**Kick-off: bench-top three-axis CNC gantry router**

Our buyers are integrators. Each fits the machine to one customer's workshop and adds a spindle, a guard and a control cabinet. They want a sound bare machine, and they buy on price: this is a cheap product. Plan for 20 a year. Processes and suppliers are open.

**Work**
- Sheets of wood and plastic, sometimes thin aluminium, up to 1200 x 650 mm, lying flat on the table.
- Tool travel at least 800 x 500 mm, and 130 mm upright. With the tool slide raised, 170 mm clear between table and bridge.
- Spindle with clamp 5 kg. Cutting force 50 N, under which the tool may give 0.5 mm at most.
- 60 mm/s along and across, 30 mm/s upright. One full motor step moves the tool 0.05 mm or less.
- The table carries 400 N anywhere.

**Room**
- Within 1600 x 1100 mm and 1150 mm high through all travel, without the spindle and cabinet cable. At most 160 kg. It stands on a bench that may not be level.

**What it must fit**
- Cabinet: 48 V, 500 W, with three 4 A drivers, 24 V for switches, and 230 V, 7 A for the spindle. Its control cable ends in a 19-pole M23 plug.
- Motors that the integrators stock: NEMA 34 steppers, 65 mm long, 3.4 N m holding, 14 mm shaft, 4-pole socket.
- Spindle clamp: three M8 screws, two 135 mm apart and one 108 mm above their middle.

**Use**
- Dry workshop with chips and dust, six hours a day.
- If power fails, the spindle must not sink into the work.
- A broken switch wire must stop the axis. Running into an end at full speed must do no damage.
- Every frame that carries wiring is earthed.
- Motors, drives and guide bearings are changed on site with hand tools alone.

## Design

**What moves**

The 1600 mm length settles the first question. A moving table 1200 mm long with 800 mm of travel sweeps 2000 mm, so the table stands still and the gantry moves. I make the table 1340 x 730 mm.

The cabinet has three drivers, so the gantry gets one motor. An open gantry driven at both feet would need a fourth. I close the gantry into a ring: two uprights 750 mm apart, a beam above the table and a tie plate below it. The tie carries the nut of a central screw. A 50 N cut 290 mm off centre turns the ring with 14.5 N m. The X blocks stand 196 mm apart, so each takes about 37 N sideways. The price is that the table must pass through the ring at assembly.

**Drives**

The step size rules out a plain belt: a 20-tooth pulley of 5 mm pitch moves 0.5 mm a full step. A 16 mm ball screw with 5 mm lead moves 5/200 = 0.025 mm without a reducer, and rolling contact suits six hours a day better than a sliding nut. At 60 mm/s it turns at 720 rpm. The X screw is the longest, 1124 mm from shoulder to tail. Its first whirling speed, on the 13.2 mm root with one end fixed and one supported, is about 1980 rpm.

The stocked motors are far stronger than the work asks. Gantry, carriage, slide and spindle weigh about 63 kg. Accelerating them at 1 m/s² against a 50 N cut takes 113 N, or 113 x 0.005/(2π x 0.9) = 0.10 N m before friction. I expect 1.25 N m at 720 rpm, which is 1400 N of thrust. Z lifts 15.3 kg against 50 N with 0.18 N m. At low speed a motor may push 2100 N; the X screw buckles at 20.2EI/L² = 4.9 kN.

Each screw is held axially at the motor end by two angular contact bearings in a bought unit. On X and Y a 6000 bearing carries the tail and floats. The short Z screw hangs free below its bearings.

For changes on site, the X and Y screws come out endwise with their nuts on. The nut's flange is 48 mm, so the rear plate and the far upright have 50 mm holes. The spigot of an aluminium motor mount then fills the hole. The mount centres the bearing unit and four pillars, and these carry a ring bored for the motor's 73 mm pilot. A flexible coupling takes the remaining error.

**Guides and the steel behind them**

Plain 20 mm shafts held only at their ends would be cheapest. Half the moving weight, 310 N, at the middle of 1200 mm would bend one by 6.9 mm. I use SBR20 shafts on continuous supports, with four open ball-bushing blocks an axis. Profile rails would want machined seats, which a welded frame of this price doesn't have.

Each X rail lies on a T of 6 mm plate, a 74 mm web under a 60 mm flange. With the carriage at one side, the nearer rail takes 21.5 + 20.3 x 615/650 = 40.7 kg, or 399 N. At mid-span the T then sags 0.10 mm.

The beam is the soft place. With the cutter at the table, 50 N acts 347 mm below the Y screw. Over rails 120 mm apart this loads the lower rail with 50 x 347/120 + 25 = 170 N, and the upper with 120 N the other way. The beam plate is 6 mm thick with a 600 x 66 mm window, which leaves a 54 mm strip behind each rail. A bare strip would bend 7.5 mm. With a 48 mm rib behind it the lower one bends 0.04 mm and the upper 0.03 mm. Carried down to the cutter, that is about 0.22 mm.

Sideways, the uprights need ribs too. Two bare 6 mm plates with their feet held would sway 0.14 mm under 50 N. Two 25 mm ribs on each bring that to about 0.01 mm.

**Keeping room under the bridge**

On Z the rails ride on the moving plate and the blocks sit on the carriage. The other way round, 345 mm rails would hang from a fixed carriage to about 90 mm above the table. As it is, the raised slide clears the table by 206 mm. The lowest fixed points are the beam's corner gussets, at 191 mm.

The slide is built whole on the bench and screwed to the carriage from behind, through the beam's window and under its edge.

**Table**

A 38 mm MDF board alone would bend 1.4 mm over 1200 mm with 400 N at its middle. Two 50 x 25 x 3 mm steel tubes carry it in notches of the end plates. With 400 N at the middle of a long edge, the nearer tube takes 400 x 554/378 = 586 N and is stressed to 35 MPa.

**Making twenty a year**

Castings would need patterns that twenty machines can't pay for. I laser-cut nearly the whole frame from 6 mm S235. Tabs and slots with 0.2 mm play locate many of the plates for welding; jigs hold the rest and guide the drills for tapped holes. The welds don't hold bearing fits. Those are in machined aluminium parts and bought units, and rails, bearings and nut housings are set true in clearance holes, with shims and foil.

Motors, screws, rails, bearing units, the Z brake, switches and connectors are bought. The frame stands on four levelling feet.

**Ends of travel and loss of power**

Each axis has two normally closed switches in series, so a broken wire reads as a limit. After about 9.5 mm of lever travel a rubber or polyurethane stop touches, and about 1.5 mm later metal meets metal.

Slide and spindle turn the Z screw with 150 N x 0.005/2π x 0.9 = 0.11 N m. The motor's detent torque of 0.08 N m falls short of that. An estimated 0.06 N m of drag would leave only 0.03 N m in hand, and with the motor off for a change the slide would drop. So a spring-applied brake of 0.5 N m grips the screw between bearings and coupling. It stands on a 4 mm plate welded behind the Z plate, and coupling and motor sit 45 mm higher to make room. Its four screws are reached through the motor's hole in the shelf. When the drives go off, a relay shorts the Z motor's windings, which slows a moving slide, and the brake loses its current along with the relay.

**Cables**

A 20 mm conduit loops from the slide behind the beam to the far upright. A second rolls in a tray on the far side member, on an 80 mm radius, to a box with the M23 socket. The spindle's cable runs unbroken through both. Base, gantry and slide each have an earth screw wired to the socket.

**Assembly and service**

The base is welded, then gets its X rails, with the blocks pushed on through windows in the end plates. The gantry is lowered on, the X drive goes in from behind, and then come Y rails, carriage, Z slide and Y drive. Wiring follows. The table goes in last, with its tubes, through the ring, and eight wood screws from below hold it to the base. Work on the X nut means taking it out again, and the X drive needs 1.2 m free behind the machine. The Y drive needs 0.9 m beside its motor.

**Check against the brief**

- Sheet size: met, 1340 x 730 mm of table.
- Travel: met, 913 x 580 x 161 mm between soft stops, and at least 894 x 561 x 142 mm between switches.
- Clearance: met, 191 mm at the beam's corners.
- Spindle load and speeds: met on torque by the working above; speed under load to be tested.
- Step: met, 0.025 mm.
- Tool give: about 0.22 mm from the beam alone; the give of Z plate, blocks and bearings must be added and held against 0.5 mm, and the whole to be tested.
- Table load: met, 35 MPa in the tube and about 50 MPa at its screw holes, against a yield of 235 MPa.
- Envelope: met in length, about 1430 mm, and in height, 1057 mm with the slide up. The width isn't shown: it is about 990 mm, but with the carriage at the near end, the conduit's free loop widens this to an estimated 1050 mm. The loop must be measured there, and guided if it passes 1100 mm.
- Mass: estimated at 143 kg, to be weighed.
- Uneven bench: met by the feet, which turn out by about 10 mm.
- Cabinet, motor and clamp interfaces: met by the 19-pole M23 socket, 73 mm pilot bores, 14 mm couplings and three M8 threads at 135 and 108 mm, except that the 24 V supply, meant for switches, must still be checked for the Z brake's 0.33 A.
- Six hours a day among chips: to be tested. Wipers protect blocks and nuts, but rails and screws are bare. Their life must be worked out, and bellows added if chips get in.
- Spindle held without power: met, by a brake of 0.5 N m against 0.11 N m.
- Broken wire: met on the machine's side, as it opens the loop; the cabinet must stop the axis on that signal.
- Running into an end: to be tested. A late switch trips only about 0.5 mm before the soft stop, so the stops must take the blow. Its force on stops, screws and bearings, with the rotor's inertia and the motor still pushing, must be calculated before release.
- Earthing: met, by the screws on base, gantry and slide; the carriage carries no wiring.
- Changes on site: met, with the table out for X.
- Price: not costed; this needs quotes for frame and bought parts at 20 a year.

The strong motors have a cost. If X stalls with the cutter jammed at the table, 2100 N puts about 3.6 kN on a lower Y block, over twice its static rating. That stays open: the X driver's current must be limited until the block keeps within its rating, or stronger blocks drawn. The integrators have yet to be asked whether they will set such a limit. Without encoders, lost steps show only at the next homing.

design.py (build123d, millimetres) builds the pieces and their assembly, and ends with product, the parts list, where each made piece names the folder of its shop programs. Its other words: bodies: what moves as one, the first standing still; joins: how the copies of a body hold; joints: a tree, each at 0 in the pose drawn; stops: copies that meet at the end of a range; couples: gears, screws, belts and cables; cables: drawn only; order: each copy with the way it comes from, and how far; show: about six seconds of the product at work; bends: pressed aside as the other moves; carries: the load of its use; yearly: how many are made in a year; spec: the ratings, loads, sizes and flows of such a product; drives: what moves each axis; tools: tool points with their payload; unit: two parts of one bought reducer or screw. Part 1 of 3:

FILE: design.py
"""Moving-gantry CNC router in welded steel plate, with three ball screw axes.

x runs across the table (the machine's Y axis), y along it (its X axis), z up.
Plates lie flat in XY; an upright plate's second coordinate is its height above the bench.
"""
import math

from build123d import *


# ---------------------------------------------------------------- general sizes
PLATE, THIN_PLATE, THICK_PLATE = 6, 4, 8
TAB, TAB_PLAY = 30, 0.2  # tabs and slots locate the plates for welding
CLEAR = {3: 3.4, 4: 4.5, 5: 5.5, 6: 6.6}
WIDE = {4: 6, 5: 6.5, 6: 7}  # holes of parts that are set in line before they are tightened
SINK_WOOD = 10
BOTH = (-1, 1)


def grid(xs, ys):
    return [(x, y) for x in xs for y in ys]


def pair(middle, apart):
    return (middle - apart / 2, middle + apart / 2)


def square(apart, x=0, y=0):
    return grid(pair(x, apart), pair(y, apart))


def mirrored(half):
    """A whole outline from its right half."""
    return [*half, *((-x, y) for x, y in reversed(half))]


def tilted(x, y, angle, at=(0, 0)):
    """Where a point of a part lies, once the part is turned about its middle and set at a place."""
    cos, sin = math.cos(math.radians(angle)), math.sin(math.radians(angle))
    return (round(at[0] + x * cos - y * sin, 2), round(at[1] + x * sin + y * cos, 2))


# ---------------------------------------------------------------- standard units
# SBR20 supported rail and SBR20UU open block
SHAFT_D, RAIL_HEIGHT, RAIL_BASE, RAIL_FOOT, RAIL_NECK = 20, 27, 45, 5, 8
RAIL_HOLES_APART, RAIL_PITCH = 30, 150
BLOCK_W, BLOCK_L, BLOCK_H, BLOCK_CENTRE, BLOCK_HOLES, BLOCK_THREAD = 48, 50, 39, 23, 35, 12
BUSH_D, BUSH_L, BUSH_RETAINER = 32, 46, 30
ADJUSTER_D, BUSH_PLAY = 5, 0.005  # a set screw in each block's top closes the open bushing on its shaft
# 1605 ball screw with BK12 / BF12 ends and DIN 69051 flanged nut
SCREW_D, SCREW_ROOT, LEAD = 16, 13.2, 5
JOURNAL_D, JOURNAL_L, LOCK_THREAD_L, STUB_D, STUB_L, TAIL_L = 12, 39, 14, 10, 15, 11
TAIL_PLAY = 2  # the Y tail bearing slides this far each way in its seat
LOCK_W, LOCK_D, LOCK_L, SET_SCREW_L = 19, 24, 8, 5  # RN12 bearing lock nut
CLIP_GROOVE_D, CLIP_GROOVE_W = 9.6, 1.15
NUT_D, NUT_FLANGE_D, NUT_FLANGE_T, NUT_FLATS, NUT_PCD, NUT_L, DOUBLE_NUT_L = 28, 48, 10, 40, 38, 42, 100
NUT_HOLES = [(NUT_PCD / 2 * math.cos(math.radians(a)), NUT_PCD / 2 * math.sin(math.radians(a))) for a in (0, 45, 135, 180, 225, 315)]
NUT_SCREWS = [(x, y) for x, y in NUT_HOLES if abs(y) > 1]  # the four corner holes are used
# support units, measured from the screw's shoulder toward the motor: FK12 and BK12 with a pair of 7001 bearings, BF12 with one 6000
FLOAT_OD, BEARING_W, INNER_RING_D, SPACER_D, SPACER_L = 26, 8, 17.1, 16, 7
HOUSING_W, HOUSING_CENTRE, HOUSING_TOP, HOUSING_SHOULDER, HOUSING_BOSS, HOUSING_BOLTS = 60, 25, 18, 7.5, 35, 46
HOUSING_L, HOUSING_ROWS, FLOAT_L = 25, (6, 19), 20
HOUSING_FACE_HOLES = grid(pair(0, HOUSING_BOLTS), (0, -18))
FK_PILOT, FK_PILOT_L, FK_D, FK_W, FK_T, FK_HOLES, FK_SINK_D, FK_SINK = 36, 17, 54, 44, 10, 44 / math.sqrt(2), 8, 4
COVER_END, COVER_HOLES = 29.5, 26
# NEMA 34 stepper
MOTOR_W, MOTOR_L, MOTOR_FLANGE, MOTOR_FRONT, MOTOR_STACK, MOTOR_HOLES = 86, 65, 9, 14, 32, 69.6
MOTOR_PILOT, MOTOR_SHAFT_D, MOTOR_SHAFT_L, ROTOR_D = 73, 14, 32, 52
MOTOR_OUTLET = (MOTOR_W / 2 + 3, -16, 55)  # mouth of the keyed 4-pole socket
PLUG_W, PLUG_IN, PLUG_OUT, SOCKET_WALL, BARB = 9.6, 8, 10, 1.2, 0.5
COUPLING_D, COUPLING_L = 32, 40
# spring-applied brake for the Z screw; its disc turns between the two heights of the grip
BRAKE_D, BRAKE_L, BRAKE_HOLES, BRAKE_GRIP = 50, 30, 30, (6, 10)
BRAKE_HUB_D, BRAKE_HUB_L, BRAKE_DISC_D = 18, 39, 34
BRAKE_COLLAR_D, BRAKE_COLLAR_L, BRAKE_SLIT_L = 28, 8, 18
# V-15 microswitch with its straight long lever: at the tip it trips within 9 mm, and lands on the case after 11
SWITCH_L, SWITCH_H, SWITCH_T, SWITCH_PINS, SWITCH_PIN_XS = 27.8, 15.9, 10.3, 4, (-4, 6)
SWITCH_HOLES = [(-11.1, -5.15), (11.1, 5.15)]
LEVER_ROOT, LONG_TIP = (-11, SWITCH_H / 2), (44, 19)
TAB_SECTION, RECEPTACLE, RECEPTACLE_GAP, RECEPTACLE_GRIP = (0.8, 4.8), (3, 8, 6.6), 0.5, 0.08  # its rolled edges spring open by the grip
LEVER_STROKE, STOP_SQUEEZE = 9.5, 1.5  # the soft stop touches when the lever has gone so far, and steel meets steel so much later
TRIP_AT, TRIP_L, Z_TRIP_L, TRIP_IN, TRIP_WAY = 41, 25, 30, 6, 9  # M3 screws with lock nuts press the levers, and set the trip points
TRIP_REACH, Z_TRIP_REACH = (length - TRIP_IN + 3 for length in (TRIP_L, Z_TRIP_L))
BUFFER_D, BUFFER_L = 20, 15
STOP_D, STOP_HEAD_D = 12, BUFFER_D - 2 * STOP_SQUEEZE  # steel bushes in polyurethane sleeves
Y_SLEEVE_L, Y_STOP_L, Z_SLEEVE_L, Z_STOP_L = 7, 12, 10, 14  # on Y, sleeve and head each meet half of the beam plate's edge
SPINDLE_THREAD, SPINDLE_HOLE, SPINDLE_THREAD_L = 16, 16.4, 12  # WS16 panel connectors
SPINDLE_LEAD_D, SHELL_D, SHELL_L, SHELL_ROOM, SHELL_CLAMP_D, SHELL_CLAMP_L = 7, 18.5, 30, 16, 15, 12  # back shell of the spindle's socket
GROMMET_HOLE, BIG_GROMMET_HOLE = 10, 20
LUG_T, LUG_REACH, LUG_H = 1, 8, 9  # earth lug
CONDUIT_D, CLIP_CENTRE, CLIP_REACH, CLIP_T = 20, 13, 20, 2

# ---------------------------------------------------------------- drive train, measured from the screw's shoulder toward the motor
LOCK_AT, MOTOR_AT = 2 * SPACER_L + 2 * BEARING_W, 90
BRAKE_AT, BRAKE_ROOM, BRAKE_WAY = 44, 45, 14  # on Z, coupling and motor stand higher by the brake's room
Z_MOTOR_AT = MOTOR_AT + BRAKE_ROOM
FLOAT_WAY, FLOAT_SEAT = 22, FLOAT_OD + 0.01  # the middle of H7
SHIM_T = RAIL_HEIGHT - HOUSING_CENTRE  # picked at fitting from sheet of 1 to 3 mm and foil
CARRIER_W, CARRIER_H, CARRIER_L, CARRIER_BOLTS, CARRIER_ROWS = 56, 2 * BLOCK_CENTRE, NUT_L - NUT_FLANGE_T, 44, (7, 25)
CARRIER_SINK_D, CARRIER_SINK, CARRIER_THREAD, CARRIER_BUFFER, NUT_SEAT = 9.5, 6.5, 13, CARRIER_L / 2, NUT_D + 0.2
Z_CARRIER_L, Z_CARRIER_ROWS = 68, (6, 62)  # its screws are reached from behind, past the Y nut
Z_CARRIER_SEAT, Z_CARRIER_WAY, Z_CARRIER_TRIP, TRIP_THREAD = CARRIER_L + 1, 20, (-24, 20), 9
# X and Y: the mount centres the FK12 and the pillars, and these the ring that takes the motor's pilot; the shafts lie within 0.15 of each other
MOUNT_W, MOUNT_T, MOUNT_R, MOUNT_THREAD, MOUNT_SEAT = 90, FK_PILOT_L, 6, 11, FK_PILOT_L + 0.5
DRIVE_WAY, MOUNT_SPIGOT_D = NUT_FLANGE_D + 2, NUT_FLANGE_D + 0.5  # the nut passes this hole on its screw, and the mount's spigot then fills it
MOUNT_HOLES, PILLAR_HOLE = grid(pair(0, 28), pair(0, 74)), 7
SLIP = 0.03  # pilots and spigots are so much under their bores
RING_T = 6  # the ring lies against the motor's flange and has its outline
PILLAR_D, PILLAR_BORE, PILLAR_L, SPIGOT_D, SPIGOT_L = 12, 6, MOTOR_AT - MOUNT_T - RING_T, 9, 5
SPIGOT_SEAT, EDGE = SPIGOT_L + 1, 0.3
BREAK = 0.5  # lead-in chamfer

# ---------------------------------------------------------------- base
TABLE_W, TABLE_L, TABLE_T, TABLE_TOP = 730, 1340, 38, 270
PILOT_D, PILOT_DEPTH = 3.5, 26  # for the wood screws
TABLE_Z = TABLE_TOP - TABLE_T
BASE_Z, BASE_L = 20, 1200
END_TOP, RELIEF_Z, RELIEF_TOP, RELIEF_FOOT = TABLE_Z - THIN_PLATE, 50, 168, 204
END_WINDOW, END_OPENING, SCREW_WAY = (52, 42), 40, 24
RAIL_X, X_RAIL_Z, FLANGE_W = 325, 100, 60
X_AXIS_Z = X_RAIL_Z + RAIL_HEIGHT
X_RAIL_ROWS = [RAIL_PITCH * (k - 3.5) for k in range(8)]
WEB_TOP = X_RAIL_Z - PLATE
WEB_TAB_Z, WEB_TABS = (BASE_Z + WEB_TOP) / 2, (-450, 0, 450)
BEARER_X, BEARER_W, BEARER_H, BEARER_WALL = 189, 25, 50, 3
END_HOLES = [*grid((-278, -115, 115, 278), [X_AXIS_Z]), *grid(pair(0, 2 * BEARER_X), [167]), (0, 188)]
FRONT_HOLE, REAR_HOLE = (301, 59), (-346, 70)
NOTCH_W, NOTCH_LEAD = BEARER_W + 4, 3  # takes the tube's size and bow
BEARER_SCREWS = (-520, -260, 0, 260, 520)
BRACE_W = 120
REAR_BRACE_W, REAR_BRACE_Z = 60, 77  # takes the X screw's thrust to the webs
CLEAT_L, CLEAT_W, CLEAT_Y = 120, 36, 612
CLEAT_XS, CLEAT_HOLES = pair(0, TABLE_W - CLEAT_L), grid(pair(0, 80), [7])
FOOT_D, FOOT_STUD, PAD_W, PAD_HOLE = 40, 25, 36, 12
FRONT_FOOT_X, REAR_FOOT_Y = 228, 492
X_SCREW_L = 1124
X_FLOAT_Y = BASE_L / 2 + PLATE - X_SCREW_L - BEARING_W / 2
BEARING_SHELF, SHELF_SLOT, BEARING_TAB, BEARING_TAB_XS = (120, 104), CLEAR[6] + 4, 12, pair(0, 96)
EYE_AT, EYE_D, EYE_HOLE, EYE_REACH = (382, 110), 38, 30, 24  # without its slit grommet the eye passes the plug
# junction box on the far side member
BOX_L, BOX_W, BOX_H, BOX_T, BOX_R, BOX_LIP, LID_GAP, LID_SKIRT = 170, 64, 74, 1.5, 1.5, 18, 0.3, 1
BOX_Y, BOX_Z, BOX_BOLTS, BOX_EARTH = 34, 45, 126, (-63, 22)
BIG_GLAND_Z, SMALL_GLAND_Z, BIG_GLAND_HOLE, SMALL_GLAND_HOLE = 53, 20, 20.4, 12.4
LID_SCREWS, CLINCH_HOLE, STANDOFF_HOLE = grid(pair(0, BOX_L + 21), pair(0, 40)), 5.4, 4.2
BOARD_L, BOARD_W, BOARD_T, BOARD_R, BOARD_Z, BOARD_HOLE = 110, 44, 1.6, 2, 10, 3.2
BOARD_HOLES = grid(pair(0, BOARD_L - 10), pair(0, BOARD_W - 10))
LOOP_PLUGS, SIGNAL_PLUG, BRAKE_PLUG, COIL_PLUG = grid((-33, -11, 11), [14]), (-11, -15), (46, 0), (33, 14)
# tray behind the box, in which the gantry's conduit rolls; the X motor's lead is tied to the web above it
TRAY_W, TRAY_H, TRAY_T, TRAY_R, TRAY_L, TRAY_HOLE = 74, 32, 2, 2, 440, 16
TRAY_Y, TRAY_Z, TRAY_HOLES = BASE_L / 2 - PLATE - TRAY_L / 2, BOX_Z - CONDUIT_D / 2 - TRAY_T, grid([24], range(-200, 201, 50))
X_LEAD_Z, X_LEAD_TIES, X_LEAD_WAY = 62, (250, 400, 550), 347

# ---------------------------------------------------------------- gantry
SPAN, UPRIGHT_TOP = 750, 734
TIE_Z = X_AXIS_Z + BLOCK_CENTRE
GANTRY_FRONT, GANTRY_REAR = -198, 59
KNEE_Z, HEAD_FRONT, NECK_Z, BROW_Z, CROWN_FRONT = 384, -110, 601, 691, -74
CRADLE_AT, CRADLE_D = (36, 701), 36
Y_AXIS_Y, Y_AXIS_Z, Y_RAILS_APART = -22, 617, 120
Y_RAIL_ZS = pair(Y_AXIS_Z, Y_RAILS_APART)
BEAM_Y = Y_AXIS_Y + RAIL_HEIGHT
BEAM_H, BEAM_WINDOW = 174, (600, 66)
BEAM_LOW, BEAM_HIGH = pair(Y_AXIS_Z, BEAM_H)
HORN_W, LOW_HORN, HIGH_HORN, NUT_NOTCH = 52, (17, 461), 24, 14
BEAM_RIB_W = GANTRY_REAR - BEAM_Y - PLATE
Y_RAIL_L = SPAN - 2
Y_RAIL_ROWS = [RAIL_PITCH * k + shift for k in range(-2, 3) for shift in (0, 30)]
UPRIGHT_WINDOW, UPRIGHT_WINDOW_Y = (41, 51), Y_AXIS_Y - 3.5
UPRIGHT_HOLES = [(-78, 671), (-165, 399), (-165, 180), (-62, 180), (36, 399)]
RIB_H, RIB_FLAT, RIB_TABS = 25, 8, (230, 410)
FRONT_RIB_Y, FRONT_RIB_TOP, FRONT_RIB_KNEE = -134, 513, 470
REAR_RIB_Y, REAR_RIB_TOP, REAR_RIB_KNEE = 14, 538, 508
LEAD_Y, LEAD_D, TIE_HOLES_APART, TIE_HOLE_D, LEAD_WAY_Z = -40, 5, 12, 4, 169
LEAD_BEND, LEAD_BEND_Z = 17, 178
CABLE_TIE_ZS = [184 + 88 * k for k in range(4)]
CRADLE_TIE_HOLES = grid((28, 48), [657])
FAR_SMALL_HOLES = [*grid(pair(LEAD_Y, TIE_HOLES_APART), [424]), (-22, 445), (-22, 437), (27, 445), (35, 439)]
X_BLOCK_YS = (-162, GANTRY_REAR - BLOCK_L / 2)
TIE_RIB_H, TIE_RIB_YS, TIE_RIB_WAY, LUG_W = 20, (FRONT_RIB_Y, 0), 250, 40  # rear rib and lugs
X_BUFFER_XS, X_BUFFER_UP = pair(0, 2 * BEARER_X), 11
NOSE_W, NOSE_L = 30, BUFFER_L - STOP_SQUEEZE  # the tie's hard stops, under the buffers
X_SWITCH_X, X_SWITCH_IN = 92, TRIP_REACH - BUFFER_L + LONG_TIP[1] - LEVER_STROKE
X_SWITCH_Z = TIE_Z + PLATE + SWITCH_T / 2
X_SWITCHES = [(-X_SWITCH_X, GANTRY_FRONT + X_SWITCH_IN, 180), (X_SWITCH_X, GANTRY_REAR - X_SWITCH_IN, 0)]
X_NUT_Y = (GANTRY_FRONT + GANTRY_REAR + CARRIER_L) / 2
BRACKET_W, BRACKET_WALL, BRACKET_L, BRACKET_PLATE = 40, 3, 56, 46
BRACKET_PLAY = 0.8  # the tube stands in a window of the upright, against two of its edges and flush inside
FLANGE_D, FLANGE_T, FLANGE_BOSS_D, FLANGE_BOSS_L, FLANGE_HOLES, FLANGE_LIP = 54, 5, 31, 10, 29, 3
OUTER = SPAN / 2 + PLATE
FLANGE_X = -(SPAN / 2 + BRACKET_L + THICK_PLATE)
Y_SCREW_L = OUTER - FLANGE_X - FLANGE_BOSS_L + FLANGE_LIP + TAIL_PLAY
BEAM_CLIP_XS, BEAM_CLIP_Y, GANTRY_EARTH = (215, 320), 50, (-75, 205)
TEE_AT, TEE_OUT, TEE_L, TEE_BRANCH, TEE_HOLES = (50, 200), 36, 56, 28, grid([-22], pair(0, 40))

# ---------------------------------------------------------------- carriage and Z slide
HEAD_X = -37
CARRIAGE_Y = Y_AXIS_Y - BLOCK_CENTRE
CARRIAGE_W, CARRIAGE_LOW, Y_BLOCKS_APART = 164, 481, 110
Y_REACH = (BEAM_WINDOW[0] - BUFFER_D) / 2
Y_SWITCH_OUT = Y_REACH + CARRIAGE_W / 2 + TRIP_REACH + LONG_TIP[1] - LEVER_STROKE - OUTER
Y_SWITCH_Y, Y_SWITCH_Z, Y_SWITCH_TAB = CARRIAGE_Y - PLATE / 2, 513, (30, 33)
Y_TRIP_Z = Y_SWITCH_Z + TRIP_AT
Z_AXIS_Y = CARRIAGE_Y - PLATE - BLOCK_CENTRE
Z_PLATE_Y = Z_AXIS_Y - RAIL_HEIGHT
Z_RAILS_APART, Z_BLOCK_ZS, Z_NUT_Z = 106, (CARRIAGE_LOW + BLOCK_L / 2, Y_AXIS_Z), 651
Z_PLATE_W, Z_PLATE_LOW, SHELF_Z, Z_NOTCH = CARRIAGE_W, 336, 846, (82, 34)
Z_RAIL_LOW, Z_RAIL_L, Z_RAIL_ROWS = 339, 345, (382, 450, 561, 652)
TOOL_Z, TOOL_WAY = 348, 10  # the rails' feet are drilled behind the lower threads
TOOL_HOLES = [*grid(pair(0, 135), [TOOL_Z]), (0, 456)]  # M8, for the spindle clamp's back plate; the lower screws may stand 10 past the plate, the upper one 3
Z_SHOULDER, Z_SCREW_L = SHELF_Z + PLATE - Z_MOTOR_AT, 244
SHELF_FRONT, SHELF_REAR, SHELF_TAB_X, SHELF_TAB = -143, -28, 62, 20
SHELF_LEAD_HOLE, SHELF_SOCKET, SHELF_CLIP, SHELF_EARTH = (62, -81), (65, -48), (-70, -42), (-56, -84)
GUSSET_X, GUSSET_H, GUSSET_TOE, GUSSET_HOLE = 60, 84, 11, (22, 14, 8)
Z_LOW_STOP, Z_STOP = (15, 686), (-19, 433)  # one on the carriage, under the BK12; one behind the plate, under the nut housing
Z_HOME_TILT = 10  # the home switch lies aslant between the rails, so that the blocks pass its screws and its lever swings free
Z_HOME = (-14, Z_STOP[1] + BUFFER_D / 2 - Z_TRIP_REACH - tilted(LONG_TIP[0], LONG_TIP[1] - LEVER_STROKE, Z_HOME_TILT)[1])
CHANNEL_X, CHANNEL_LOW, CHANNEL_L = 26.5, 440, 240  # keeps the home switch's cores clear of the nut
Z_LOWEST = Z_LOW_STOP[1] + BUFFER_D / 2 - Z_SHOULDER
Z_SWITCH_X, Z_SWITCH_OUT, Z_SWITCH_TAB = -73, 16, (32, 18)
Z_SWITCH_Z = BEAM_HIGH - Z_LOWEST + LONG_TIP[1] - LEVER_STROKE  # the carriage's top edge presses this lever

# ---------------------------------------------------------------- travel, from stop to stop
X_RANGE = [-BASE_L / 2 + BUFFER_L - GANTRY_FRONT, BASE_L / 2 - BUFFER_L - GANTRY_REAR]
Y_RANGE = [side * Y_REACH - HEAD_X for side in BOTH]
Z_RANGE = [Z_LOWEST, Z_NUT_Z - Z_CARRIER_L - Z_STOP[1] - BUFFER_D / 2]

# ---------------------------------------------------------------- drilled holes of the plates; tapped ones by thread size
X_TRIPS = [(side * (X_SWITCH_X + TRIP_AT), X_SWITCH_Z) for side in BOTH]
FRONT_TAPS = {5: [(EYE_AT[0] - EYE_REACH, EYE_AT[1])], 3: X_TRIPS[:1]}
REAR_TAPS = {5: [(x, X_AXIS_Z + y) for x, y in MOUNT_HOLES], 3: X_TRIPS[1:]}
BOX_HOLES = [*grid(pair(0, BOX_BOLTS), [0]), BOX_EARTH]
FAR_WEB_TAPS = {5: [(BOX_Y + x, BOX_Z + y) for x, y in BOX_HOLES]}
WEB_TIE_HOLES = grid(X_LEAD_TIES, pair(X_LEAD_Z, TIE_HOLES_APART))
STOP_LUG_TAPS = {6: [(0, X_BUFFER_UP)]}
PAD_TAPS = {8: [(0, 0)]}
TIE_HOLES = grid(pair(LEAD_Y, TIE_HOLES_APART), CABLE_TIE_ZS)
NEAR_SMALL_HOLES = TIE_HOLES + CRADLE_TIE_HOLES
FAR_TAPS = {5: [*((Y_AXIS_Y - y, Y_AXIS_Z + x) for x, y in MOUNT_HOLES), *((TEE_AT[0] + x, TEE_AT[1] + y) for x, y in TEE_HOLES), GANTRY_EARTH]}
TIE_TAPS = {5: grid(pair(0, CARRIER_BOLTS), [X_NUT_Y - row for row in CARRIER_ROWS]),
            3: [(x + dx, y + dy) for x, y, _ in X_SWITCHES for dx, dy in SWITCH_HOLES]}
BEAM_TAPS = {5: grid(Y_RAIL_ROWS, [z for rail in Y_RAIL_ZS for z in pair(rail, RAIL_HOLES_APART)])}
BEAM_RIB_TAPS = {5: grid(BEAM_CLIP_XS, [BEAM_CLIP_Y - BEAM_Y - PLATE])}
BRACKET_TAPS = {4: square(FLANGE_HOLES)}
SWITCH_TAB_TAPS = {3: SWITCH_HOLES}
CARRIAGE_TAPS = {5: grid([CARRIER_BUFFER - row for row in CARRIER_ROWS], pair(Y_AXIS_Z, CARRIER_BOLTS)), 6: [Z_LOW_STOP]}
Z_CARRIER_HOLES = grid(pair(0, CARRIER_BOLTS), [Z_NUT_Z - row for row in Z_CARRIER_ROWS])
Y_BLOCK_MIDDLES = grid(pair(0, Y_BLOCKS_APART), Y_RAIL_ZS)
Y_BLOCK_HOLES = [hole for x, z in Y_BLOCK_MIDDLES for hole in square(BLOCK_HOLES, x, z)]
Z_BLOCK_HOLES = [hole for x, z in grid(pair(0, Z_RAILS_APART), Z_BLOCK_ZS) for hole in square(BLOCK_HOLES, x, z)]
X_BLOCK_HOLES = [hole for x, y in grid(pair(0, 2 * RAIL_X), X_BLOCK_YS) for hole in square(BLOCK_HOLES, x, y)]
Z_PLATE_TAPS = {5: grid([x for rail in pair(0, Z_RAILS_APART) for x in pair(rail, RAIL_HOLES_APART)], Z_RAIL_ROWS),
                6: [Z_STOP, *grid(pair(0, HOUSING_BOLTS), [Z_SHOULDER + row for row in HOUSING_ROWS])], 8: TOOL_HOLES,
                3: [tilted(x, y, Z_HOME_TILT, Z_HOME) for x, y in SWITCH_HOLES]}
SHELF_TAPS = {5: [(SHELF_CLIP[0], SHELF_CLIP[1] - CLIP_REACH), SHELF_EARTH]}
BEARER_WOOD_SCREWS = grid(pair(0, 2 * BEARER_X), BEARER_SCREWS)
CLEAT_WOOD_SCREWS = [(middle + x, side * (CLEAT_Y + y)) for side in BOTH for middle in CLEAT_XS for x, y in CLEAT_HOLES]

UP = (Align.CENTER, Align.CENTER, Align.MIN)
DOWN = (Align.CENTER, Align.CENTER, Align.MAX)
FROM_EDGE = (Align.CENTER, Align.MIN)


# ---------------------------------------------------------------- features
def holes(points, d):
    with Locations(*points):
        Hole(d / 2)


def tapped(table):
    for size, points in table.items():
        holes(points, size)


def countersunk(points, d, sink, z=0, way=-1):
    with Locations(*(Location(Plane((x, y, z), z_dir=(0, 0, way))) for x, y in points)):
        CounterSinkHole(d / 2, sink / 2, counter_sink_angle=90)


def windows(points, w, h):
    with Locations(*points):
        Rectangle(w, h, mode=Mode.SUBTRACT)


def corners(sketch, points):
    return [v for v in sketch.vertices() if any(math.dist((v.X, v.Y), p) < 0.01 for p in points)]


def turned(profile):
    """A body of revolution about z, from (radius, z) points."""
    with BuildPart() as part:
        with BuildSketch(Plane.XZ):
            Polygon(*profile, align=None)
        revolve(axis=Axis.Z)
    return part.part


def ring(outer, bore, length):
    with BuildPart() as part:
        Cylinder(outer / 2, length, align=UP)
        Hole(bore / 2)
    return part.part


def strip(length, width, thickness=PLATE, taps=None):
    with BuildPart() as part:
        with BuildSketch():
            Rectangle(length, width, align=FROM_EDGE)
        extrude(amount=thickness)
        tapped(taps or {})
    return part.part


def box_tube(w, h, wall, length):
    """Lies along z, about its middle."""
    with BuildPart() as part:
        with BuildSketch():
            RectangleRounded(w, h, wall + 1)
            RectangleRounded(w - 2 * wall, h - 2 * wall, 1, mode=Mode.SUBTRACT)
        extrude(amount=length / 2, both=True)
    return part.part


# ---------------------------------------------------------------- base pieces
def end_plate(opening, own_hole, taps):
    notch, floor = NOTCH_W / 2, TABLE_Z - BEARER_H
    with BuildPart() as part:
        with BuildSketch():
            Polygon(*mirrored([(RELIEF_TOP, RELIEF_Z), (RELIEF_FOOT, BASE_Z), (TABLE_W / 2, BASE_Z), (TABLE_W / 2, END_TOP)]), align=None)
            windows(grid(pair(0, 2 * RAIL_X), [TIE_Z + 1.5 - END_WINDOW[1] / 2]), *END_WINDOW)  # the blocks go on through these
            windows(grid(pair(0, 2 * RAIL_X), [WEB_TAB_Z]), PLATE + TAB_PLAY, TAB + TAB_PLAY)
            with Locations(*grid(pair(0, 2 * BEARER_X), [0])):
                Polygon(*mirrored([(notch, floor), (notch, END_TOP - NOTCH_LEAD), (notch + NOTCH_LEAD, END_TOP)]), align=None, mode=Mode.SUBTRACT)
        extrude(amount=PLATE)
        holes([(0, X_AXIS_Z)], opening)
        holes([*END_HOLES, own_hole], PLATE)
        tapped(taps)
    return part.part


def make_front_plate():
    with BuildPart() as part:
        add(end_plate(END_OPENING, FRONT_HOLE, FRONT_TAPS))
        with Locations(*grid(BEARING_TAB_XS, [WEB_TOP + PLATE / 2])):
            Box(BEARING_TAB + TAB_PLAY, PLATE + TAB_PLAY, PLATE, align=UP, mode=Mode.SUBTRACT)  # for the bearing shelf's tabs, which are welded over and dressed
    return part.part


def make_rear_plate():
    with BuildPart() as part:
        add(end_plate(DRIVE_WAY, REAR_HOLE, REAR_TAPS))
        holes(square(MOTOR_HOLES, 0, X_AXIS_Z), PILLAR_HOLE)  # NEMA 34 hole square
        holes([(X_LEAD_WAY, X_LEAD_Z)], BIG_GROMMET_HOLE)
    return part.part


def side_web(taps):
    with BuildPart() as part:
        with BuildSketch():
            with Locations((0, WEB_TAB_Z)):
                Rectangle(BASE_L, WEB_TOP - BASE_Z)
                Rectangle(BASE_L + 2 * PLATE, TAB)
            with Locations(*grid(WEB_TABS, [WEB_TOP])):
                Rectangle(TAB, PLATE - 1, align=FROM_EDGE)
        extrude(amount=PLATE)
        tapped(taps)
    return part.part


def make_near_web():
    return side_web({})


def make_far_web():
    with BuildPart() as part:
        add(side_web(FAR_WEB_TAPS))
        holes(WEB_TIE_HOLES, TIE_HOLE_D)
    return part.part


def make_side_flange():
    with BuildPart() as part:
        with BuildSketch():
            Rectangle(FLANGE_W, BASE_L)
            windows(grid([0], WEB_TABS), PLATE + TAB_PLAY, TAB + TAB_PLAY)
        extrude(amount=PLATE)
        holes(grid(pair(0, RAIL_HOLES_APART), X_RAIL_ROWS), PLATE)  # SBR20 foot, with room to set the rail true
    return part.part


def make_cross_brace():
    return strip(2 * RAIL_X - PLATE, BRACE_W)


def make_rear_brace():
    return strip(2 * RAIL_X - PLATE, REAR_BRACE_W)


def make_bearing_shelf():
    with BuildPart() as part:
        with BuildSketch():
            Rectangle(*BEARING_SHELF, align=FROM_EDGE)
            with Locations(*grid(BEARING_TAB_XS, [-PLATE])):
                Rectangle(BEARING_TAB, PLATE, align=FROM_EDGE)
            with Locations(*grid(pair(0, HOUSING_BOLTS), [X_FLOAT_Y + BASE_L / 2])):
                SlotOverall(SHELF_SLOT, CLEAR[6], mode=Mode.SUBTRACT)  # the BF12 is set across in these, and in height by its shim
        extrude(amount=PLATE)
    return part.part


def make_foot_pad():
    with BuildPart() as part:
        with BuildSketch():
            with Locations((0, -PAD_HOLE)):
                Rectangle(PAD_W, PAD_HOLE + PAD_W / 2, align=FROM_EDGE)
        extrude(amount=THICK_PLATE)
        tapped(PAD_TAPS)
    return part.part


def make_table_cleat():
    with BuildPart() as part:
        Box(CLEAT_L, CLEAT_W, THIN_PLATE, align=UP)
        countersunk(CLEAT_HOLES, CLEAR[5], SINK_WOOD)
    return part.part


def make_table_bearer():
    with BuildPart() as part:
        add(box_tube(BEARER_W, BEARER_H, BEARER_WALL, BASE_L + 2 * PLATE), rotation=(90, 0, 0))
        countersunk(grid([0], BEARER_SCREWS), CLEAR[5], SINK_WOOD, z=-BEARER_H / 2)
    return part.part


def make_table():
    with BuildPart() as part:
        Box(TABLE_W, TABLE_L, TABLE_T, align=UP)
        with Locations(*BEARER_WOOD_SCREWS, *CLEAT_WOOD_SCREWS):
            Cylinder(PILOT_D / 2, PILOT_DEPTH, align=UP, mode=Mode.SUBTRACT)
    return part.part


def make_conduit_eye():
    with BuildPart() as part:
        with BuildSketch():
            Circle(EYE_D / 2)
            with Locations((-EYE_REACH + 6, 0)):
                SlotCenterToCenter(12, 12)
        extrude(amount=THIN_PLATE)
        holes([(0, 0)], EYE_HOLE)
        holes([(-EYE_REACH, 0)], CLEAR[5])
    return part.part


def bent_section(middle_line, thickness=BOX_T, radius=BOX_R):
    """The section of a bent piece, from the corners of its middle line."""
    with BuildSketch() as section:
        with BuildLine():
            FilletPolyline(*middle_line, radius=radius + thickness / 2)
        trace(line_width=thickness)
    return section.sketch


def make_junction_box():
    wall, lip = (BOX_L - BOX_T) / 2, BOX_H - BOX_T / 2
    with BuildPart() as part:
        extrude(Plane.XZ * bent_section(mirrored([(BOX_L / 2 + BOX_LIP, lip), (wall, lip), (wall, BOX_T / 2)])), amount=BOX_W / 2, both=True)
        holes(BOX_HOLES, CLEAR[5])
        holes(BOARD_HOLES, STANDOFF_HOLE)
        holes(LID_SCREWS, CLINCH_HOLE)
        with Locations(Plane.YZ), Locations((0, BIG_GLAND_Z)):
            Hole(BIG_GLAND_HOLE / 2)  # M20 conduit gland behind, M20 socket in front
        with Locations(Plane.YZ), Locations((0, SMALL_GLAND_Z)):
            Cylinder(SMALL_GLAND_HOLE / 2, BOX_L, align=UP, mode=Mode.SUBTRACT)  # M12 gland
            Cylinder(SPINDLE_HOLE / 2, BOX_L, align=DOWN, mode=Mode.SUBTRACT)  # the spindle's inlet
    return part.part


def make_box_lid():
    side = BOX_W / 2 + LID_GAP + BOX_T / 2
    with BuildPart() as part:
        extrude(Plane.YZ * bent_section(mirrored([(side, BOX_H + BOX_T - LID_SKIRT), (side, BOX_T / 2)])), amount=BOX_L / 2 + BOX_LIP, both=True)
        holes(LID_SCREWS, CLEAR[4])
    return part.part


def make_conduit_tray():
    floor, wall = TRAY_T / 2, TRAY_W - TRAY_T / 2
    with BuildPart() as part:
        extrude(Plane.XZ * bent_section([(0, floor), (wall, floor), (wall, TRAY_H)], TRAY_T, TRAY_R), amount=TRAY_L / 2, both=True)
        holes(TRAY_HOLES, TRAY_HOLE)  # chips fall through these
    return part.part


def make_limit_board():
    with BuildPart() as part:
        with BuildSketch():
            RectangleRounded(BOARD_L, BOARD_W, BOARD_R)
        extrude(amount=BOARD_T)
        holes(BOARD_HOLES, BOARD_HOLE)
    return part.part


# ---------------------------------------------------------------- gantry pieces
def upright(screw_way, lead_way, small_holes, taps, bolt_holes=()):
    head = [(CRADLE_AT[0] - CRADLE_D / 2, UPRIGHT_TOP), (CROWN_FRONT, UPRIGHT_TOP), (HEAD_FRONT, BROW_Z)]
    knees = [(HEAD_FRONT, NECK_Z), (GANTRY_FRONT, KNEE_Z)]
    with BuildPart() as part:
        with BuildSketch() as outline:
            Polygon((GANTRY_FRONT, TIE_Z), (GANTRY_REAR, TIE_Z), (GANTRY_REAR, CRADLE_AT[1]), (head[0][0], CRADLE_AT[1]), *head, *knees, align=None)
            fillet(corners(outline, head), 5)
            fillet(corners(outline, knees), 30)
            with Locations(CRADLE_AT):
                Circle(CRADLE_D / 2, mode=Mode.SUBTRACT)  # the conduit lies in this cradle
            windows(grid([UPRIGHT_WINDOW_Y], Y_RAIL_ZS), *UPRIGHT_WINDOW)  # the blocks go on through these
            windows(grid([BEAM_Y + PLATE / 2], Y_RAIL_ZS) + grid((FRONT_RIB_Y, REAR_RIB_Y), RIB_TABS), PLATE + TAB_PLAY, TAB + TAB_PLAY)
            with Locations((Y_SWITCH_Y + TRIP_WAY / 2, Y_TRIP_Z)):
                SlotCenterToCenter(TRIP_WAY, TRIP_WAY, mode=Mode.SUBTRACT)  # the trip screw passes this notch
            with Locations((LEAD_Y, LEAD_WAY_Z)):
                add(lead_way, mode=Mode.SUBTRACT)
            with Locations((Y_AXIS_Y, Y_AXIS_Z)):
                add(screw_way, mode=Mode.SUBTRACT)
        extrude(amount=PLATE)
        holes(UPRIGHT_HOLES, 8)
        holes(small_holes, TIE_HOLE_D)
        if bolt_holes:
            holes(bolt_holes, PILLAR_HOLE)
        tapped(taps)
    return part.part


def make_near_upright():
    socket = Pos(BRACKET_PLAY / 2, BRACKET_PLAY / 2) * Rectangle(BRACKET_W + BRACKET_PLAY, BRACKET_W + BRACKET_PLAY)
    return upright(socket, SlotOverall(20, 8, rotation=90), NEAR_SMALL_HOLES, {})


def make_far_upright():
    return upright(Circle(DRIVE_WAY / 2), Circle(BIG_GROMMET_HOLE / 2), TIE_HOLES + FAR_SMALL_HOLES, FAR_TAPS, square(MOTOR_HOLES, Y_AXIS_Y, Y_AXIS_Z))  # NEMA 34 hole square


def upright_rib(top, knee):
    with BuildPart() as part:
        with BuildSketch():
            Polygon((0, TIE_Z), (RIB_H, TIE_Z), (RIB_H, knee), (RIB_FLAT, top), (0, top), align=None)
            with Locations(*grid([-PLATE / 2], RIB_TABS)):
                Rectangle(PLATE, TAB)
        extrude(amount=PLATE)
    return part.part


def make_front_rib():
    return upright_rib(FRONT_RIB_TOP, FRONT_RIB_KNEE)


def make_rear_rib():
    return upright_rib(REAR_RIB_TOP, REAR_RIB_KNEE)


def make_tie_plate():
    with BuildPart() as part:
        with BuildSketch():
            with Locations((0, GANTRY_FRONT)):
                Rectangle(SPAN, GANTRY_REAR - GANTRY_FRONT, align=FROM_EDGE)
            with Locations(*grid(X_BUFFER_XS, (GANTRY_FRONT, GANTRY_REAR))):
                Rectangle(NOSE_W, 2 * NOSE_L)
        extrude(amount=PLATE)
        holes(X_BLOCK_HOLES, CLEAR[6])  # SBR20UU hole square
        tapped(TIE_TAPS)
    return part.part


def make_tie_rib():
    with BuildPart() as part:
        add(strip(SPAN, TIE_RIB_H))
        holes([(TIE_RIB_WAY, TIE_RIB_H / 2)], GROMMET_HOLE)
    return part.part


def make_stop_lug():
    return strip(LUG_W, TIE_RIB_H, taps=STOP_LUG_TAPS)


def make_beam_plate():
    end = SPAN / 2
    half = [(end - HORN_W, BEAM_LOW), (end - LOW_HORN[0], LOW_HORN[1]), (end, LOW_HORN[1]), (end, UPRIGHT_TOP), (end - HIGH_HORN, UPRIGHT_TOP), (end - HORN_W, BEAM_HIGH)]
    with BuildPart() as part:
        with BuildSketch():
            Polygon(*mirrored(half), align=None)
            with Locations(*grid(pair(0, SPAN + PLATE), Y_RAIL_ZS)):
                Rectangle(PLATE, TAB)
            windows([(0, Y_AXIS_Z)], *BEAM_WINDOW)
            windows(grid([end], pair(Y_AXIS_Z, MOTOR_HOLES)), 2 * NUT_NOTCH, NUT_NOTCH)  # room for the motor's nuts
        extrude(amount=PLATE)
        tapped(BEAM_TAPS)
    return part.part


def make_upper_beam_rib():
    return strip(SPAN, BEAM_RIB_W, taps=BEAM_RIB_TAPS)


def make_lower_beam_rib():
    return strip(SPAN, BEAM_RIB_W)


def make_bracket_tube():
    return box_tube(BRACKET_W, BRACKET_W, BRACKET_WALL, BRACKET_L)


def make_bracket_plate():
    with BuildPart() as part:
        with BuildSketch():
            RectangleRounded(BRACKET_PLATE, BRACKET_PLATE, 3)
        extrude(amount=THICK_PLATE)
        holes([(0, 0)], FLANGE_BOSS_D + WIDE[4] - 4)  # the bearing is set in line with the screw, by 1 mm each way
        tapped(BRACKET_TAPS)
    return part.part


def make_bearing_flange():
    seat, floor, way = FLOAT_SEAT / 2, FLANGE_LIP - FLANGE_BOSS_L, FLOAT_WAY / 2
    boss, rim = FLANGE_BOSS_D / 2, FLANGE_D / 2
    with BuildPart() as part:
        add(turned([(way, -FLANGE_BOSS_L), (boss - BREAK, -FLANGE_BOSS_L), (boss, BREAK - FLANGE_BOSS_L), (boss, 0), (rim, 0), (rim, FLANGE_T - BREAK),
                    (rim - BREAK, FLANGE_T), (seat + BREAK, FLANGE_T), (seat, FLANGE_T - BREAK), (seat, floor), (way, floor)]))
        holes(square(FLANGE_HOLES), WIDE[4])
    return part.part


def switch_tab(size, middle):
    with BuildPart() as part:
        with Locations(middle):
            Box(*size, THIN_PLATE, align=UP)
        tapped(SWITCH_TAB_TAPS)
    return part.part


def make_y_switch_tab():
    return switch_tab(Y_SWITCH_TAB, (0, Y_SWITCH_OUT - Y_SWITCH_TAB[1] / 2))


def make_z_switch_tab():
    return switch_tab(Z_SWITCH_TAB, (Z_SWITCH_TAB[0] / 2 - Z_SWITCH_OUT, 0))


# ---------------------------------------------------------------- carriage and slide pieces
def make_carriage_plate():
    with BuildPart() as part:
        with BuildSketch():
            with Locations((0, CARRIAGE_LOW)):
                Rectangle(CARRIAGE_W, BEAM_HIGH - CARRIAGE_LOW, align=FROM_EDGE)
        extrude(amount=PLATE)
        holes(Y_BLOCK_HOLES, CLEAR[6])
        holes(Y_BLOCK_MIDDLES, PLATE)  # the key reaches the blocks' adjusting screws through these, with the Z slide still off
        holes(Z_BLOCK_HOLES, WIDE[6])
        holes(Z_CARRIER_HOLES, WIDE[5])
        tapped(CARRIAGE_TAPS)
        with Locations(*(Plane((side * CARRIAGE_W / 2, Y_TRIP_Z, PLATE / 2), z_dir=(side, 0, 0)) for side in BOTH)):
            Hole(3 / 2, TRIP_THREAD)
    return part.part


def make_z_plate():
    with BuildPart() as part:
        with BuildSketch():
            with Locations((0, Z_PLATE_LOW)):
                Rectangle(Z_PLATE_W, SHELF_Z - Z_PLATE_LOW, align=FROM_EDGE)
            windows([(0, SHELF_Z - Z_NOTCH[1] / 2)], *Z_NOTCH)  # reaches the coupling and the motor's nuts
            with Locations(*grid(pair(0, 2 * SHELF_TAB_X), [SHELF_Z])):
                Rectangle(SHELF_TAB, PLATE, align=FROM_EDGE)
        extrude(amount=PLATE)
        tapped(Z_PLATE_TAPS)
    return part.part


def make_motor_shelf():
    with BuildPart() as part:
        with BuildSketch() as outline:
            with Locations((0, SHELF_FRONT)):
                Rectangle(Z_PLATE_W, SHELF_REAR - SHELF_FRONT, align=FROM_EDGE)
            fillet(outline.vertices(), 2)
            windows(grid(pair(0, 2 * SHELF_TAB_X), [Z_PLATE_Y - PLATE / 2]), SHELF_TAB + TAB_PLAY, PLATE + TAB_PLAY)
        extrude(amount=PLATE)
        holes([(0, Z_AXIS_Y)], MOTOR_PILOT + 0.4)  # NEMA 34 pilot and hole square
        holes(square(MOTOR_HOLES, 0, Z_AXIS_Y), PLATE)
        holes([SHELF_LEAD_HOLE], BIG_GROMMET_HOLE)  # passes the motor's plug
        holes([SHELF_SOCKET], SPINDLE_HOLE)
        tapped(SHELF_TAPS)
    return part.part


def make_gusset():
    reach = Z_PLATE_Y - PLATE - SHELF_FRONT
    with BuildPart() as part:
        with BuildSketch() as outline:
            Polygon((0, 0), (0, -GUSSET_H), (GUSSET_TOE, -GUSSET_H), (reach, 0), align=None)
            fillet(corners(outline, [(GUSSET_TOE, -GUSSET_H)]), 3)
        extrude(amount=PLATE)
        holes([(GUSSET_HOLE[0], -GUSSET_HOLE[1])], GUSSET_HOLE[2])
    return part.part


# ---------------------------------------------------------------- drive train pieces, each about the screw's axis z
def stepped_bore(top, steps):
    """Bores from the face at top: (diameter, height of the floor), the first with a lead-in."""
    with Locations((0, 0, top)):
        for d, floor in steps:
            Cylinder(d / 2, top - floor, align=DOWN, mode=Mode.SUBTRACT)
        Cone(steps[0][0] / 2, steps[0][0] / 2 + BREAK, BREAK, align=DOWN, mode=Mode.SUBTRACT)


def make_motor_mount():
    """Painted like the frame; its spigot lies flush with the plate's inside."""
    with BuildPart() as part:
        with BuildSketch():
            RectangleRounded(MOUNT_W, MOUNT_W, MOUNT_R)
        extrude(amount=MOUNT_T)
        Cylinder(MOUNT_SPIGOT_D / 2, PLATE, align=DOWN)
        chamfer(part.edges().sort_by(Axis.Z)[0], BREAK)
        stepped_bore(MOUNT_T, [(FK_PILOT, MOUNT_T - MOUNT_SEAT), (SCREW_WAY, -PLATE)])  # FK12 pilot, H7
        holes(MOUNT_HOLES, WIDE[5])
        with Locations((0, 0, MOUNT_T)):
            with Locations(*square(FK_HOLES)):
                Hole(4 / 2, MOUNT_THREAD)
            with Locations(*square(MOTOR_HOLES)):  # NEMA 34 hole square
                CounterBoreHole(CLEAR[5] / 2, SPIGOT_D / 2, SPIGOT_SEAT)
                Cone(SPIGOT_D / 2, SPIGOT_D / 2 + EDGE, EDGE, align=DOWN, mode=Mode.SUBTRACT)
    return part.part


def make_motor_pillar():
    bore, r, spigot, end = PILLAR_BORE / 2, PILLAR_D / 2, (SPIGOT_D - SLIP) / 2, PILLAR_L + SPIGOT_L
    half = [(bore, end), (spigot - BREAK, end), (spigot, end - BREAK), (spigot, PILLAR_L), (r, PILLAR_L)]
    return turned([*half, *((radius, PILLAR_L - z) for radius, z in reversed(half))])


def make_motor_ring():
    with BuildPart() as part:
        with BuildSketch():
            RectangleRounded(MOTOR_W, MOTOR_W, MOUNT_R)
        extrude(amount=RING_T)
        stepped_bore(RING_T, [(MOTOR_PILOT, 0)])  # NEMA 34 pilot, H7, and hole square
        holes(square(MOTOR_HOLES), SPIGOT_D)
        with Locations(*square(MOTOR_HOLES)):
            Cone(SPIGOT_D / 2 + EDGE, SPIGOT_D / 2, EDGE, align=UP, mode=Mode.SUBTRACT)
    return part.part


def make_brake_plate():
    """Open behind, where the screw comes in."""
    with BuildPart() as part:
        with BuildSketch():
            with Locations((0, -RAIL_HEIGHT)):
                Rectangle(BRAKE_D, RAIL_HEIGHT + BRAKE_D / 2, align=FROM_EDGE)
            with Locations((0, -BRAKE_WAY / 2)):
                Rectangle(BRAKE_WAY, BRAKE_D, align=FROM_EDGE, mode=Mode.SUBTRACT)
        extrude(amount=THIN_PLATE)
        tapped({3: square(BRAKE_HOLES)})
    return part.part


def make_housing_shim():
    with BuildPart() as part:
        with BuildSketch():
            Rectangle(HOUSING_W, HOUSING_L)
            with Locations(*grid(pair(0, HOUSING_BOLTS), [0])):
                SlotCenterToCenter(HOUSING_ROWS[1] - HOUSING_ROWS[0], CLEAR[6], rotation=90, mode=Mode.SUBTRACT)  # BK12 and BF12 feet
        extrude(amount=SHIM_T)
    return part.part


def nut_block(length, steps):
    with BuildPart() as part:
        with BuildSketch():
            RectangleRounded(CARRIER_W, CARRIER_H, 1)
        extrude(amount=-length)
        stepped_bore(0, steps)  # DIN 69051 nut 1605
        with Locations(*NUT_SCREWS):
            Hole(5 / 2, CARRIER_THREAD)
    return part.part


def make_nut_housing():
    with BuildPart() as part:
        add(nut_block(CARRIER_L, [(NUT_SEAT, -CARRIER_L)]))
        with Locations(Plane((0, BLOCK_CENTRE, 0), x_dir=(1, 0, 0), z_dir=(0, 1, 0))):
            with Locations(*grid(pair(0, CARRIER_BOLTS), CARRIER_ROWS)):
                CounterBoreHole(CLEAR[5] / 2, CARRIER_SINK_D / 2, CARRIER_SINK)
            with Locations((0, CARRIER_BUFFER)):
                Hole(6 / 2, BLOCK_CENTRE)
    return part.part


def make_z_nut_housing():
    with BuildPart() as part:
        add(nut_block(Z_CARRIER_L, [(NUT_SEAT, -Z_CARRIER_SEAT), (Z_CARRIER_WAY, -Z_CARRIER_L)]))
        with Locations(*(Plane((x, -BLOCK_CENTRE, -row), z_dir=(0, -1, 0)) for x, row in grid(pair(0, CARRIER_BOLTS), Z_CARRIER_ROWS))):
            Hole(5 / 2, CARRIER_THREAD)
        with Locations(Plane((*Z_CARRIER_TRIP, -Z_CARRIER_L), z_dir=(0, 0, -1))):
            Hole(3 / 2, TRIP_THREAD)
    return part.part


def stop_bush(sleeve, length):
    """Its head keeps the sleeve on, and meets the same face as the sleeve once that is squeezed."""
    bore, r, head = CLEAR[6] / 2, STOP_D / 2, STOP_HEAD_D / 2
    return turned([(bore, 0), (r - EDGE, 0), (r, EDGE), (r, sleeve), (head, sleeve), (head, length - EDGE), (head - EDGE, length), (bore, length)])


def make_y_stop_bush():
    return stop_bush(Y_SLEEVE_L, Y_STOP_L)


def make_z_stop_bush():
    return stop_bush(Z_SLEEVE_L, Z_STOP_L)


# ---------------------------------------------------------------- bought parts
def rail_shaft(length):
    with BuildPart() as part:
        Cylinder(SHAFT_D / 2, length)
        chamfer(part.edges().filter_by(GeomType.CIRCLE), 1)
    return part.part


def rail_support(length, rows, tool_row=None):
    base = -RAIL_HEIGHT
    half = [(5.5, base + 4), (5.5, base), (RAIL_BASE / 2, base), (RAIL_BASE / 2, base + RAIL_FOOT), (9.5, base + RAIL_FOOT), (RAIL_NECK / 2, -12), (RAIL_NECK / 2, -8)]
    with BuildPart() as part:
        with BuildSketch():
            Polygon(*mirrored(half), align=None)
            Circle(SHAFT_D / 2, mode=Mode.SUBTRACT)
        extrude(amount=length / 2, both=True)
        with Locations(Plane.XZ), Locations(*grid(pair(0, RAIL_HOLES_APART), rows)):
            Hole(CLEAR[5] / 2, 2 * RAIL_HEIGHT)
        if tool_row:
            with Locations(Plane.XZ), Locations(*grid(pair(0, RAIL_HOLES_APART), [tool_row])):
                Hole(TOOL_WAY / 2, 2 * RAIL_HEIGHT)
    return part.part


BLOCK_MOUTH = mirrored([(10.5, -18), (5, -9), (5, 0)])


def make_guide_block():
    with BuildPart() as part:
        with BuildSketch() as outline:
            with Locations((0, BLOCK_CENTRE - BLOCK_H / 2)):
                Rectangle(BLOCK_W, BLOCK_H)
            chamfer(outline.vertices(), 1)
            Circle(BUSH_RETAINER / 2, mode=Mode.SUBTRACT)
            Polygon(*BLOCK_MOUTH, align=None, mode=Mode.SUBTRACT)
        extrude(amount=BLOCK_L / 2, both=True)
        Cylinder(BUSH_D / 2, BUSH_L, mode=Mode.SUBTRACT)
        top = Plane((0, BLOCK_CENTRE, 0), x_dir=(1, 0, 0), z_dir=(0, 1, 0))
        with Locations(top):
            Hole(ADJUSTER_D / 2, 1)  # the adjusting screw lies sunk here
            with Locations(*square(BLOCK_HOLES)):
                Hole(6 / 2, BLOCK_THREAD)
        with BuildSketch(top):
            RegularPolygon(ADJUSTER_D / 4, 6, major_radius=False)
        extrude(amount=-4, mode=Mode.SUBTRACT)
    return part.part

def make_ball_bushing():
    with BuildPart() as part:
        with BuildSketch():
            Circle(BUSH_D / 2)
            Circle((SHAFT_D + BUSH_PLAY) / 2, mode=Mode.SUBTRACT)
            Polygon(*BLOCK_MOUTH, align=None, mode=Mode.SUBTRACT)
        extrude(amount=BUSH_L / 2, both=True)
    return part.part


def ball_screw(length, tail, extra=0):
    """Shoulder of the driven end at z = 0; its stub may be longer by an extra length."""
    r, stub, top = SCREW_D / 2, STUB_D / 2, JOURNAL_L + STUB_L + extra
    profile = [(0, top), (stub - BREAK, top), (stub, top - BREAK), (stub, JOURNAL_L), (JOURNAL_D / 2, JOURNAL_L), (JOURNAL_D / 2, 0), (r, 0)]
    for k in range(1, int(length // LEAD)):
        profile += [(r, 1.6 - k * LEAD), (SCREW_ROOT / 2, -k * LEAD), (r, -1.6 - k * LEAD)]
    profile += [(r, 1 - length), (r - 1, -length)]
    groove, end = -length - BEARING_W, -length - TAIL_L
    if tail:
        profile += [(stub, -length), (stub, groove), (CLIP_GROOVE_D / 2, groove), (CLIP_GROOVE_D / 2, groove - CLIP_GROOVE_W), (stub, groove - CLIP_GROOVE_W), (stub, end + BREAK), (stub - BREAK, end)]
    return turned([*profile, (0, end if tail else -length)])


def ball_nut(length):
    with BuildPart() as part:
        with BuildSketch():
            Circle(NUT_FLANGE_D / 2)
            Rectangle(NUT_FLANGE_D + 2, NUT_FLATS, mode=Mode.INTERSECT)
        extrude(amount=NUT_FLANGE_T)
        holes(NUT_HOLES, CLEAR[5])
        Cylinder(NUT_D / 2, length - NUT_FLANGE_T, align=DOWN)
        chamfer(part.edges().sort_by(Axis.Z)[0], 1)
        Hole((SCREW_D + 0.05) / 2)
    return part.part


def foot_housing(length, rows):
    half = [(HOUSING_W / 2, -HOUSING_CENTRE), (HOUSING_W / 2, HOUSING_SHOULDER), (HOUSING_BOSS / 2, HOUSING_SHOULDER), (HOUSING_BOSS / 2, HOUSING_TOP)]
    with BuildPart() as part:
        with BuildSketch():
            Polygon(*mirrored(half), align=None)
        extrude(amount=length, dir=(0, 0, 1))
        holes(HOUSING_FACE_HOLES, CLEAR[5])
        with Locations(Plane.XZ), Locations(*grid(pair(0, HOUSING_BOLTS), rows)):
            Hole(CLEAR[6] / 2)
    return part.part


def bearing_room():
    """Between the seals, which run on the collars."""
    Hole((SPACER_D + 0.05) / 2)
    with Locations((0, 0, SPACER_L)):
        Cylinder((INNER_RING_D + 0.05) / 2, 2 * BEARING_W, align=UP, mode=Mode.SUBTRACT)


def make_fixed_housing():
    """BK12, with its outer rings, seals and cover."""
    with BuildPart() as part:
        add(foot_housing(HOUSING_L, HOUSING_ROWS))
        with BuildSketch(Plane.XY.offset(HOUSING_L)):
            RectangleRounded(HOUSING_BOSS, HOUSING_BOSS, 3)
        extrude(amount=COVER_END - HOUSING_L)
        with Locations(*((x, y, COVER_END) for x, y in square(COVER_HOLES))):
            Hole(3, 3.5)
            Cylinder(CAP_HEADS[3][0] / 2, 3.5, align=DOWN)  # heads of the cover's screws
        bearing_room()
    return part.part


def make_flanged_housing():
    """FK12, with its outer rings, seals and cover."""
    top = FK_PILOT_L + FK_T
    with BuildPart() as part:
        with BuildSketch(Plane.XY.offset(FK_PILOT_L)):
            Circle(FK_D / 2)
            Rectangle(FK_W, FK_W, mode=Mode.INTERSECT)
        extrude(amount=FK_T)
        Cylinder((FK_PILOT - SLIP) / 2, COVER_END, align=UP)
        chamfer(part.edges().sort_by(Axis.Z)[0], BREAK)
        with Locations(*((x, y, top) for x, y in square(FK_HOLES))):
            CounterBoreHole(CLEAR[4] / 2, FK_SINK_D / 2, FK_SINK)
        bearing_room()
    return part.part


def make_floating_block():
    """BF12."""
    with BuildPart() as part:
        add(foot_housing(FLOAT_L, [FLOAT_L / 2]))
        stepped_bore(FLOAT_L, [(FLOAT_SEAT, 0)])
    return part.part


def motor_outline():
    with BuildSketch() as outline:
        Rectangle(MOTOR_W, MOTOR_W)
        with Locations(*square(MOTOR_W)):
            RectangleRounded(28, 28, 6, mode=Mode.SUBTRACT)
        fillet([v for v in outline.vertices() if max(abs(v.X), abs(v.Y)) > MOTOR_W / 2 - 0.01], 3)
    return outline.sketch


def make_motor_front():
    with BuildPart() as part:
        with BuildSketch():
            RectangleRounded(MOTOR_W, MOTOR_W, 6)
        extrude(amount=MOTOR_FLANGE)
        extrude(motor_outline(), amount=MOTOR_FRONT)
        Cylinder((MOTOR_PILOT - SLIP) / 2, 2, align=DOWN)
        holes(square(MOTOR_HOLES), CLEAR[5])
        Hole((MOTOR_SHAFT_D + 0.05) / 2)
    return part.part


def make_motor_stator():
    with BuildPart() as part:
        extrude(Plane.XY.offset(MOTOR_FRONT) * motor_outline(), amount=MOTOR_STACK)
        Hole((ROTOR_D + 0.6) / 2, MOTOR_L)
    return part.part


def plug_outline(grow=0):
    """One corner is cut off, as the key."""
    with BuildSketch() as outline:
        Rectangle(PLUG_W + grow, PLUG_W + grow)
        chamfer(outline.vertices().group_by(Axis.X)[0].sort_by(Axis.Y)[0], 2)
    return outline.sketch


def make_motor_plug():
    """It stands on the socket's mouth; its latch hooks behind the socket's rim."""
    side = PLUG_W / 2
    arm = side + SOCKET_WALL + BARB + 0.1
    with BuildPart() as part:
        extrude(plug_outline(), amount=-PLUG_IN, dir=(0, 0, 1))
        Box(PLUG_W + 1, PLUG_W + 1, PLUG_OUT, align=UP)
        with BuildSketch(Plane.YZ):
            Polygon((side, PLUG_OUT - 2), (arm, PLUG_OUT - 2), (arm, -1.1), (arm - BARB, -1.1), (arm - BARB, -1.5), (arm, -2.8), (arm + 0.8, -2.8), (arm + 0.8, PLUG_OUT), (side, PLUG_OUT), align=None)
        extrude(amount=1.7, both=True)
    return part.part


def make_motor_cap():
    start = MOTOR_FRONT + MOTOR_STACK
    with BuildPart() as part:
        extrude(Plane.XY.offset(start) * motor_outline(), amount=MOTOR_L - start)
        chamfer(part.faces().sort_by(Axis.Z)[-1].edges(), 1)
        mouth, wide = Plane(MOTOR_OUTLET, x_dir=(0, 0, -1), z_dir=(1, 0, 0)), PLUG_W + 2 * SOCKET_WALL
        with Locations(mouth):
            Box(wide, wide, 4, align=DOWN)
            Box(4, wide + 2 * BARB, 1, align=DOWN)
        extrude(mouth * plug_outline(0.1), amount=PLUG_IN + 0.5, dir=(-1, 0, 0), mode=Mode.SUBTRACT)
        with Locations((0, 0, start)):
            Cylinder((MOTOR_SHAFT_D + 0.05) / 2, 12, align=UP, mode=Mode.SUBTRACT)
    return part.part


def make_motor_rotor():
    r, low, high = MOTOR_SHAFT_D / 2, MOTOR_FRONT + 0.1, MOTOR_FRONT + MOTOR_STACK - 0.1
    with BuildPart() as part:
        add(turned([(0, -MOTOR_SHAFT_L), (r - BREAK, -MOTOR_SHAFT_L), (r, BREAK - MOTOR_SHAFT_L), (r, low), (ROTOR_D / 2, low), (ROTOR_D / 2, high), (r, high), (r, high + 11), (0, high + 11)]))
        with Locations((r, 0, -MOTOR_SHAFT_L)):
            Box(2, MOTOR_SHAFT_D, 25, align=UP, mode=Mode.SUBTRACT)
    return part.part
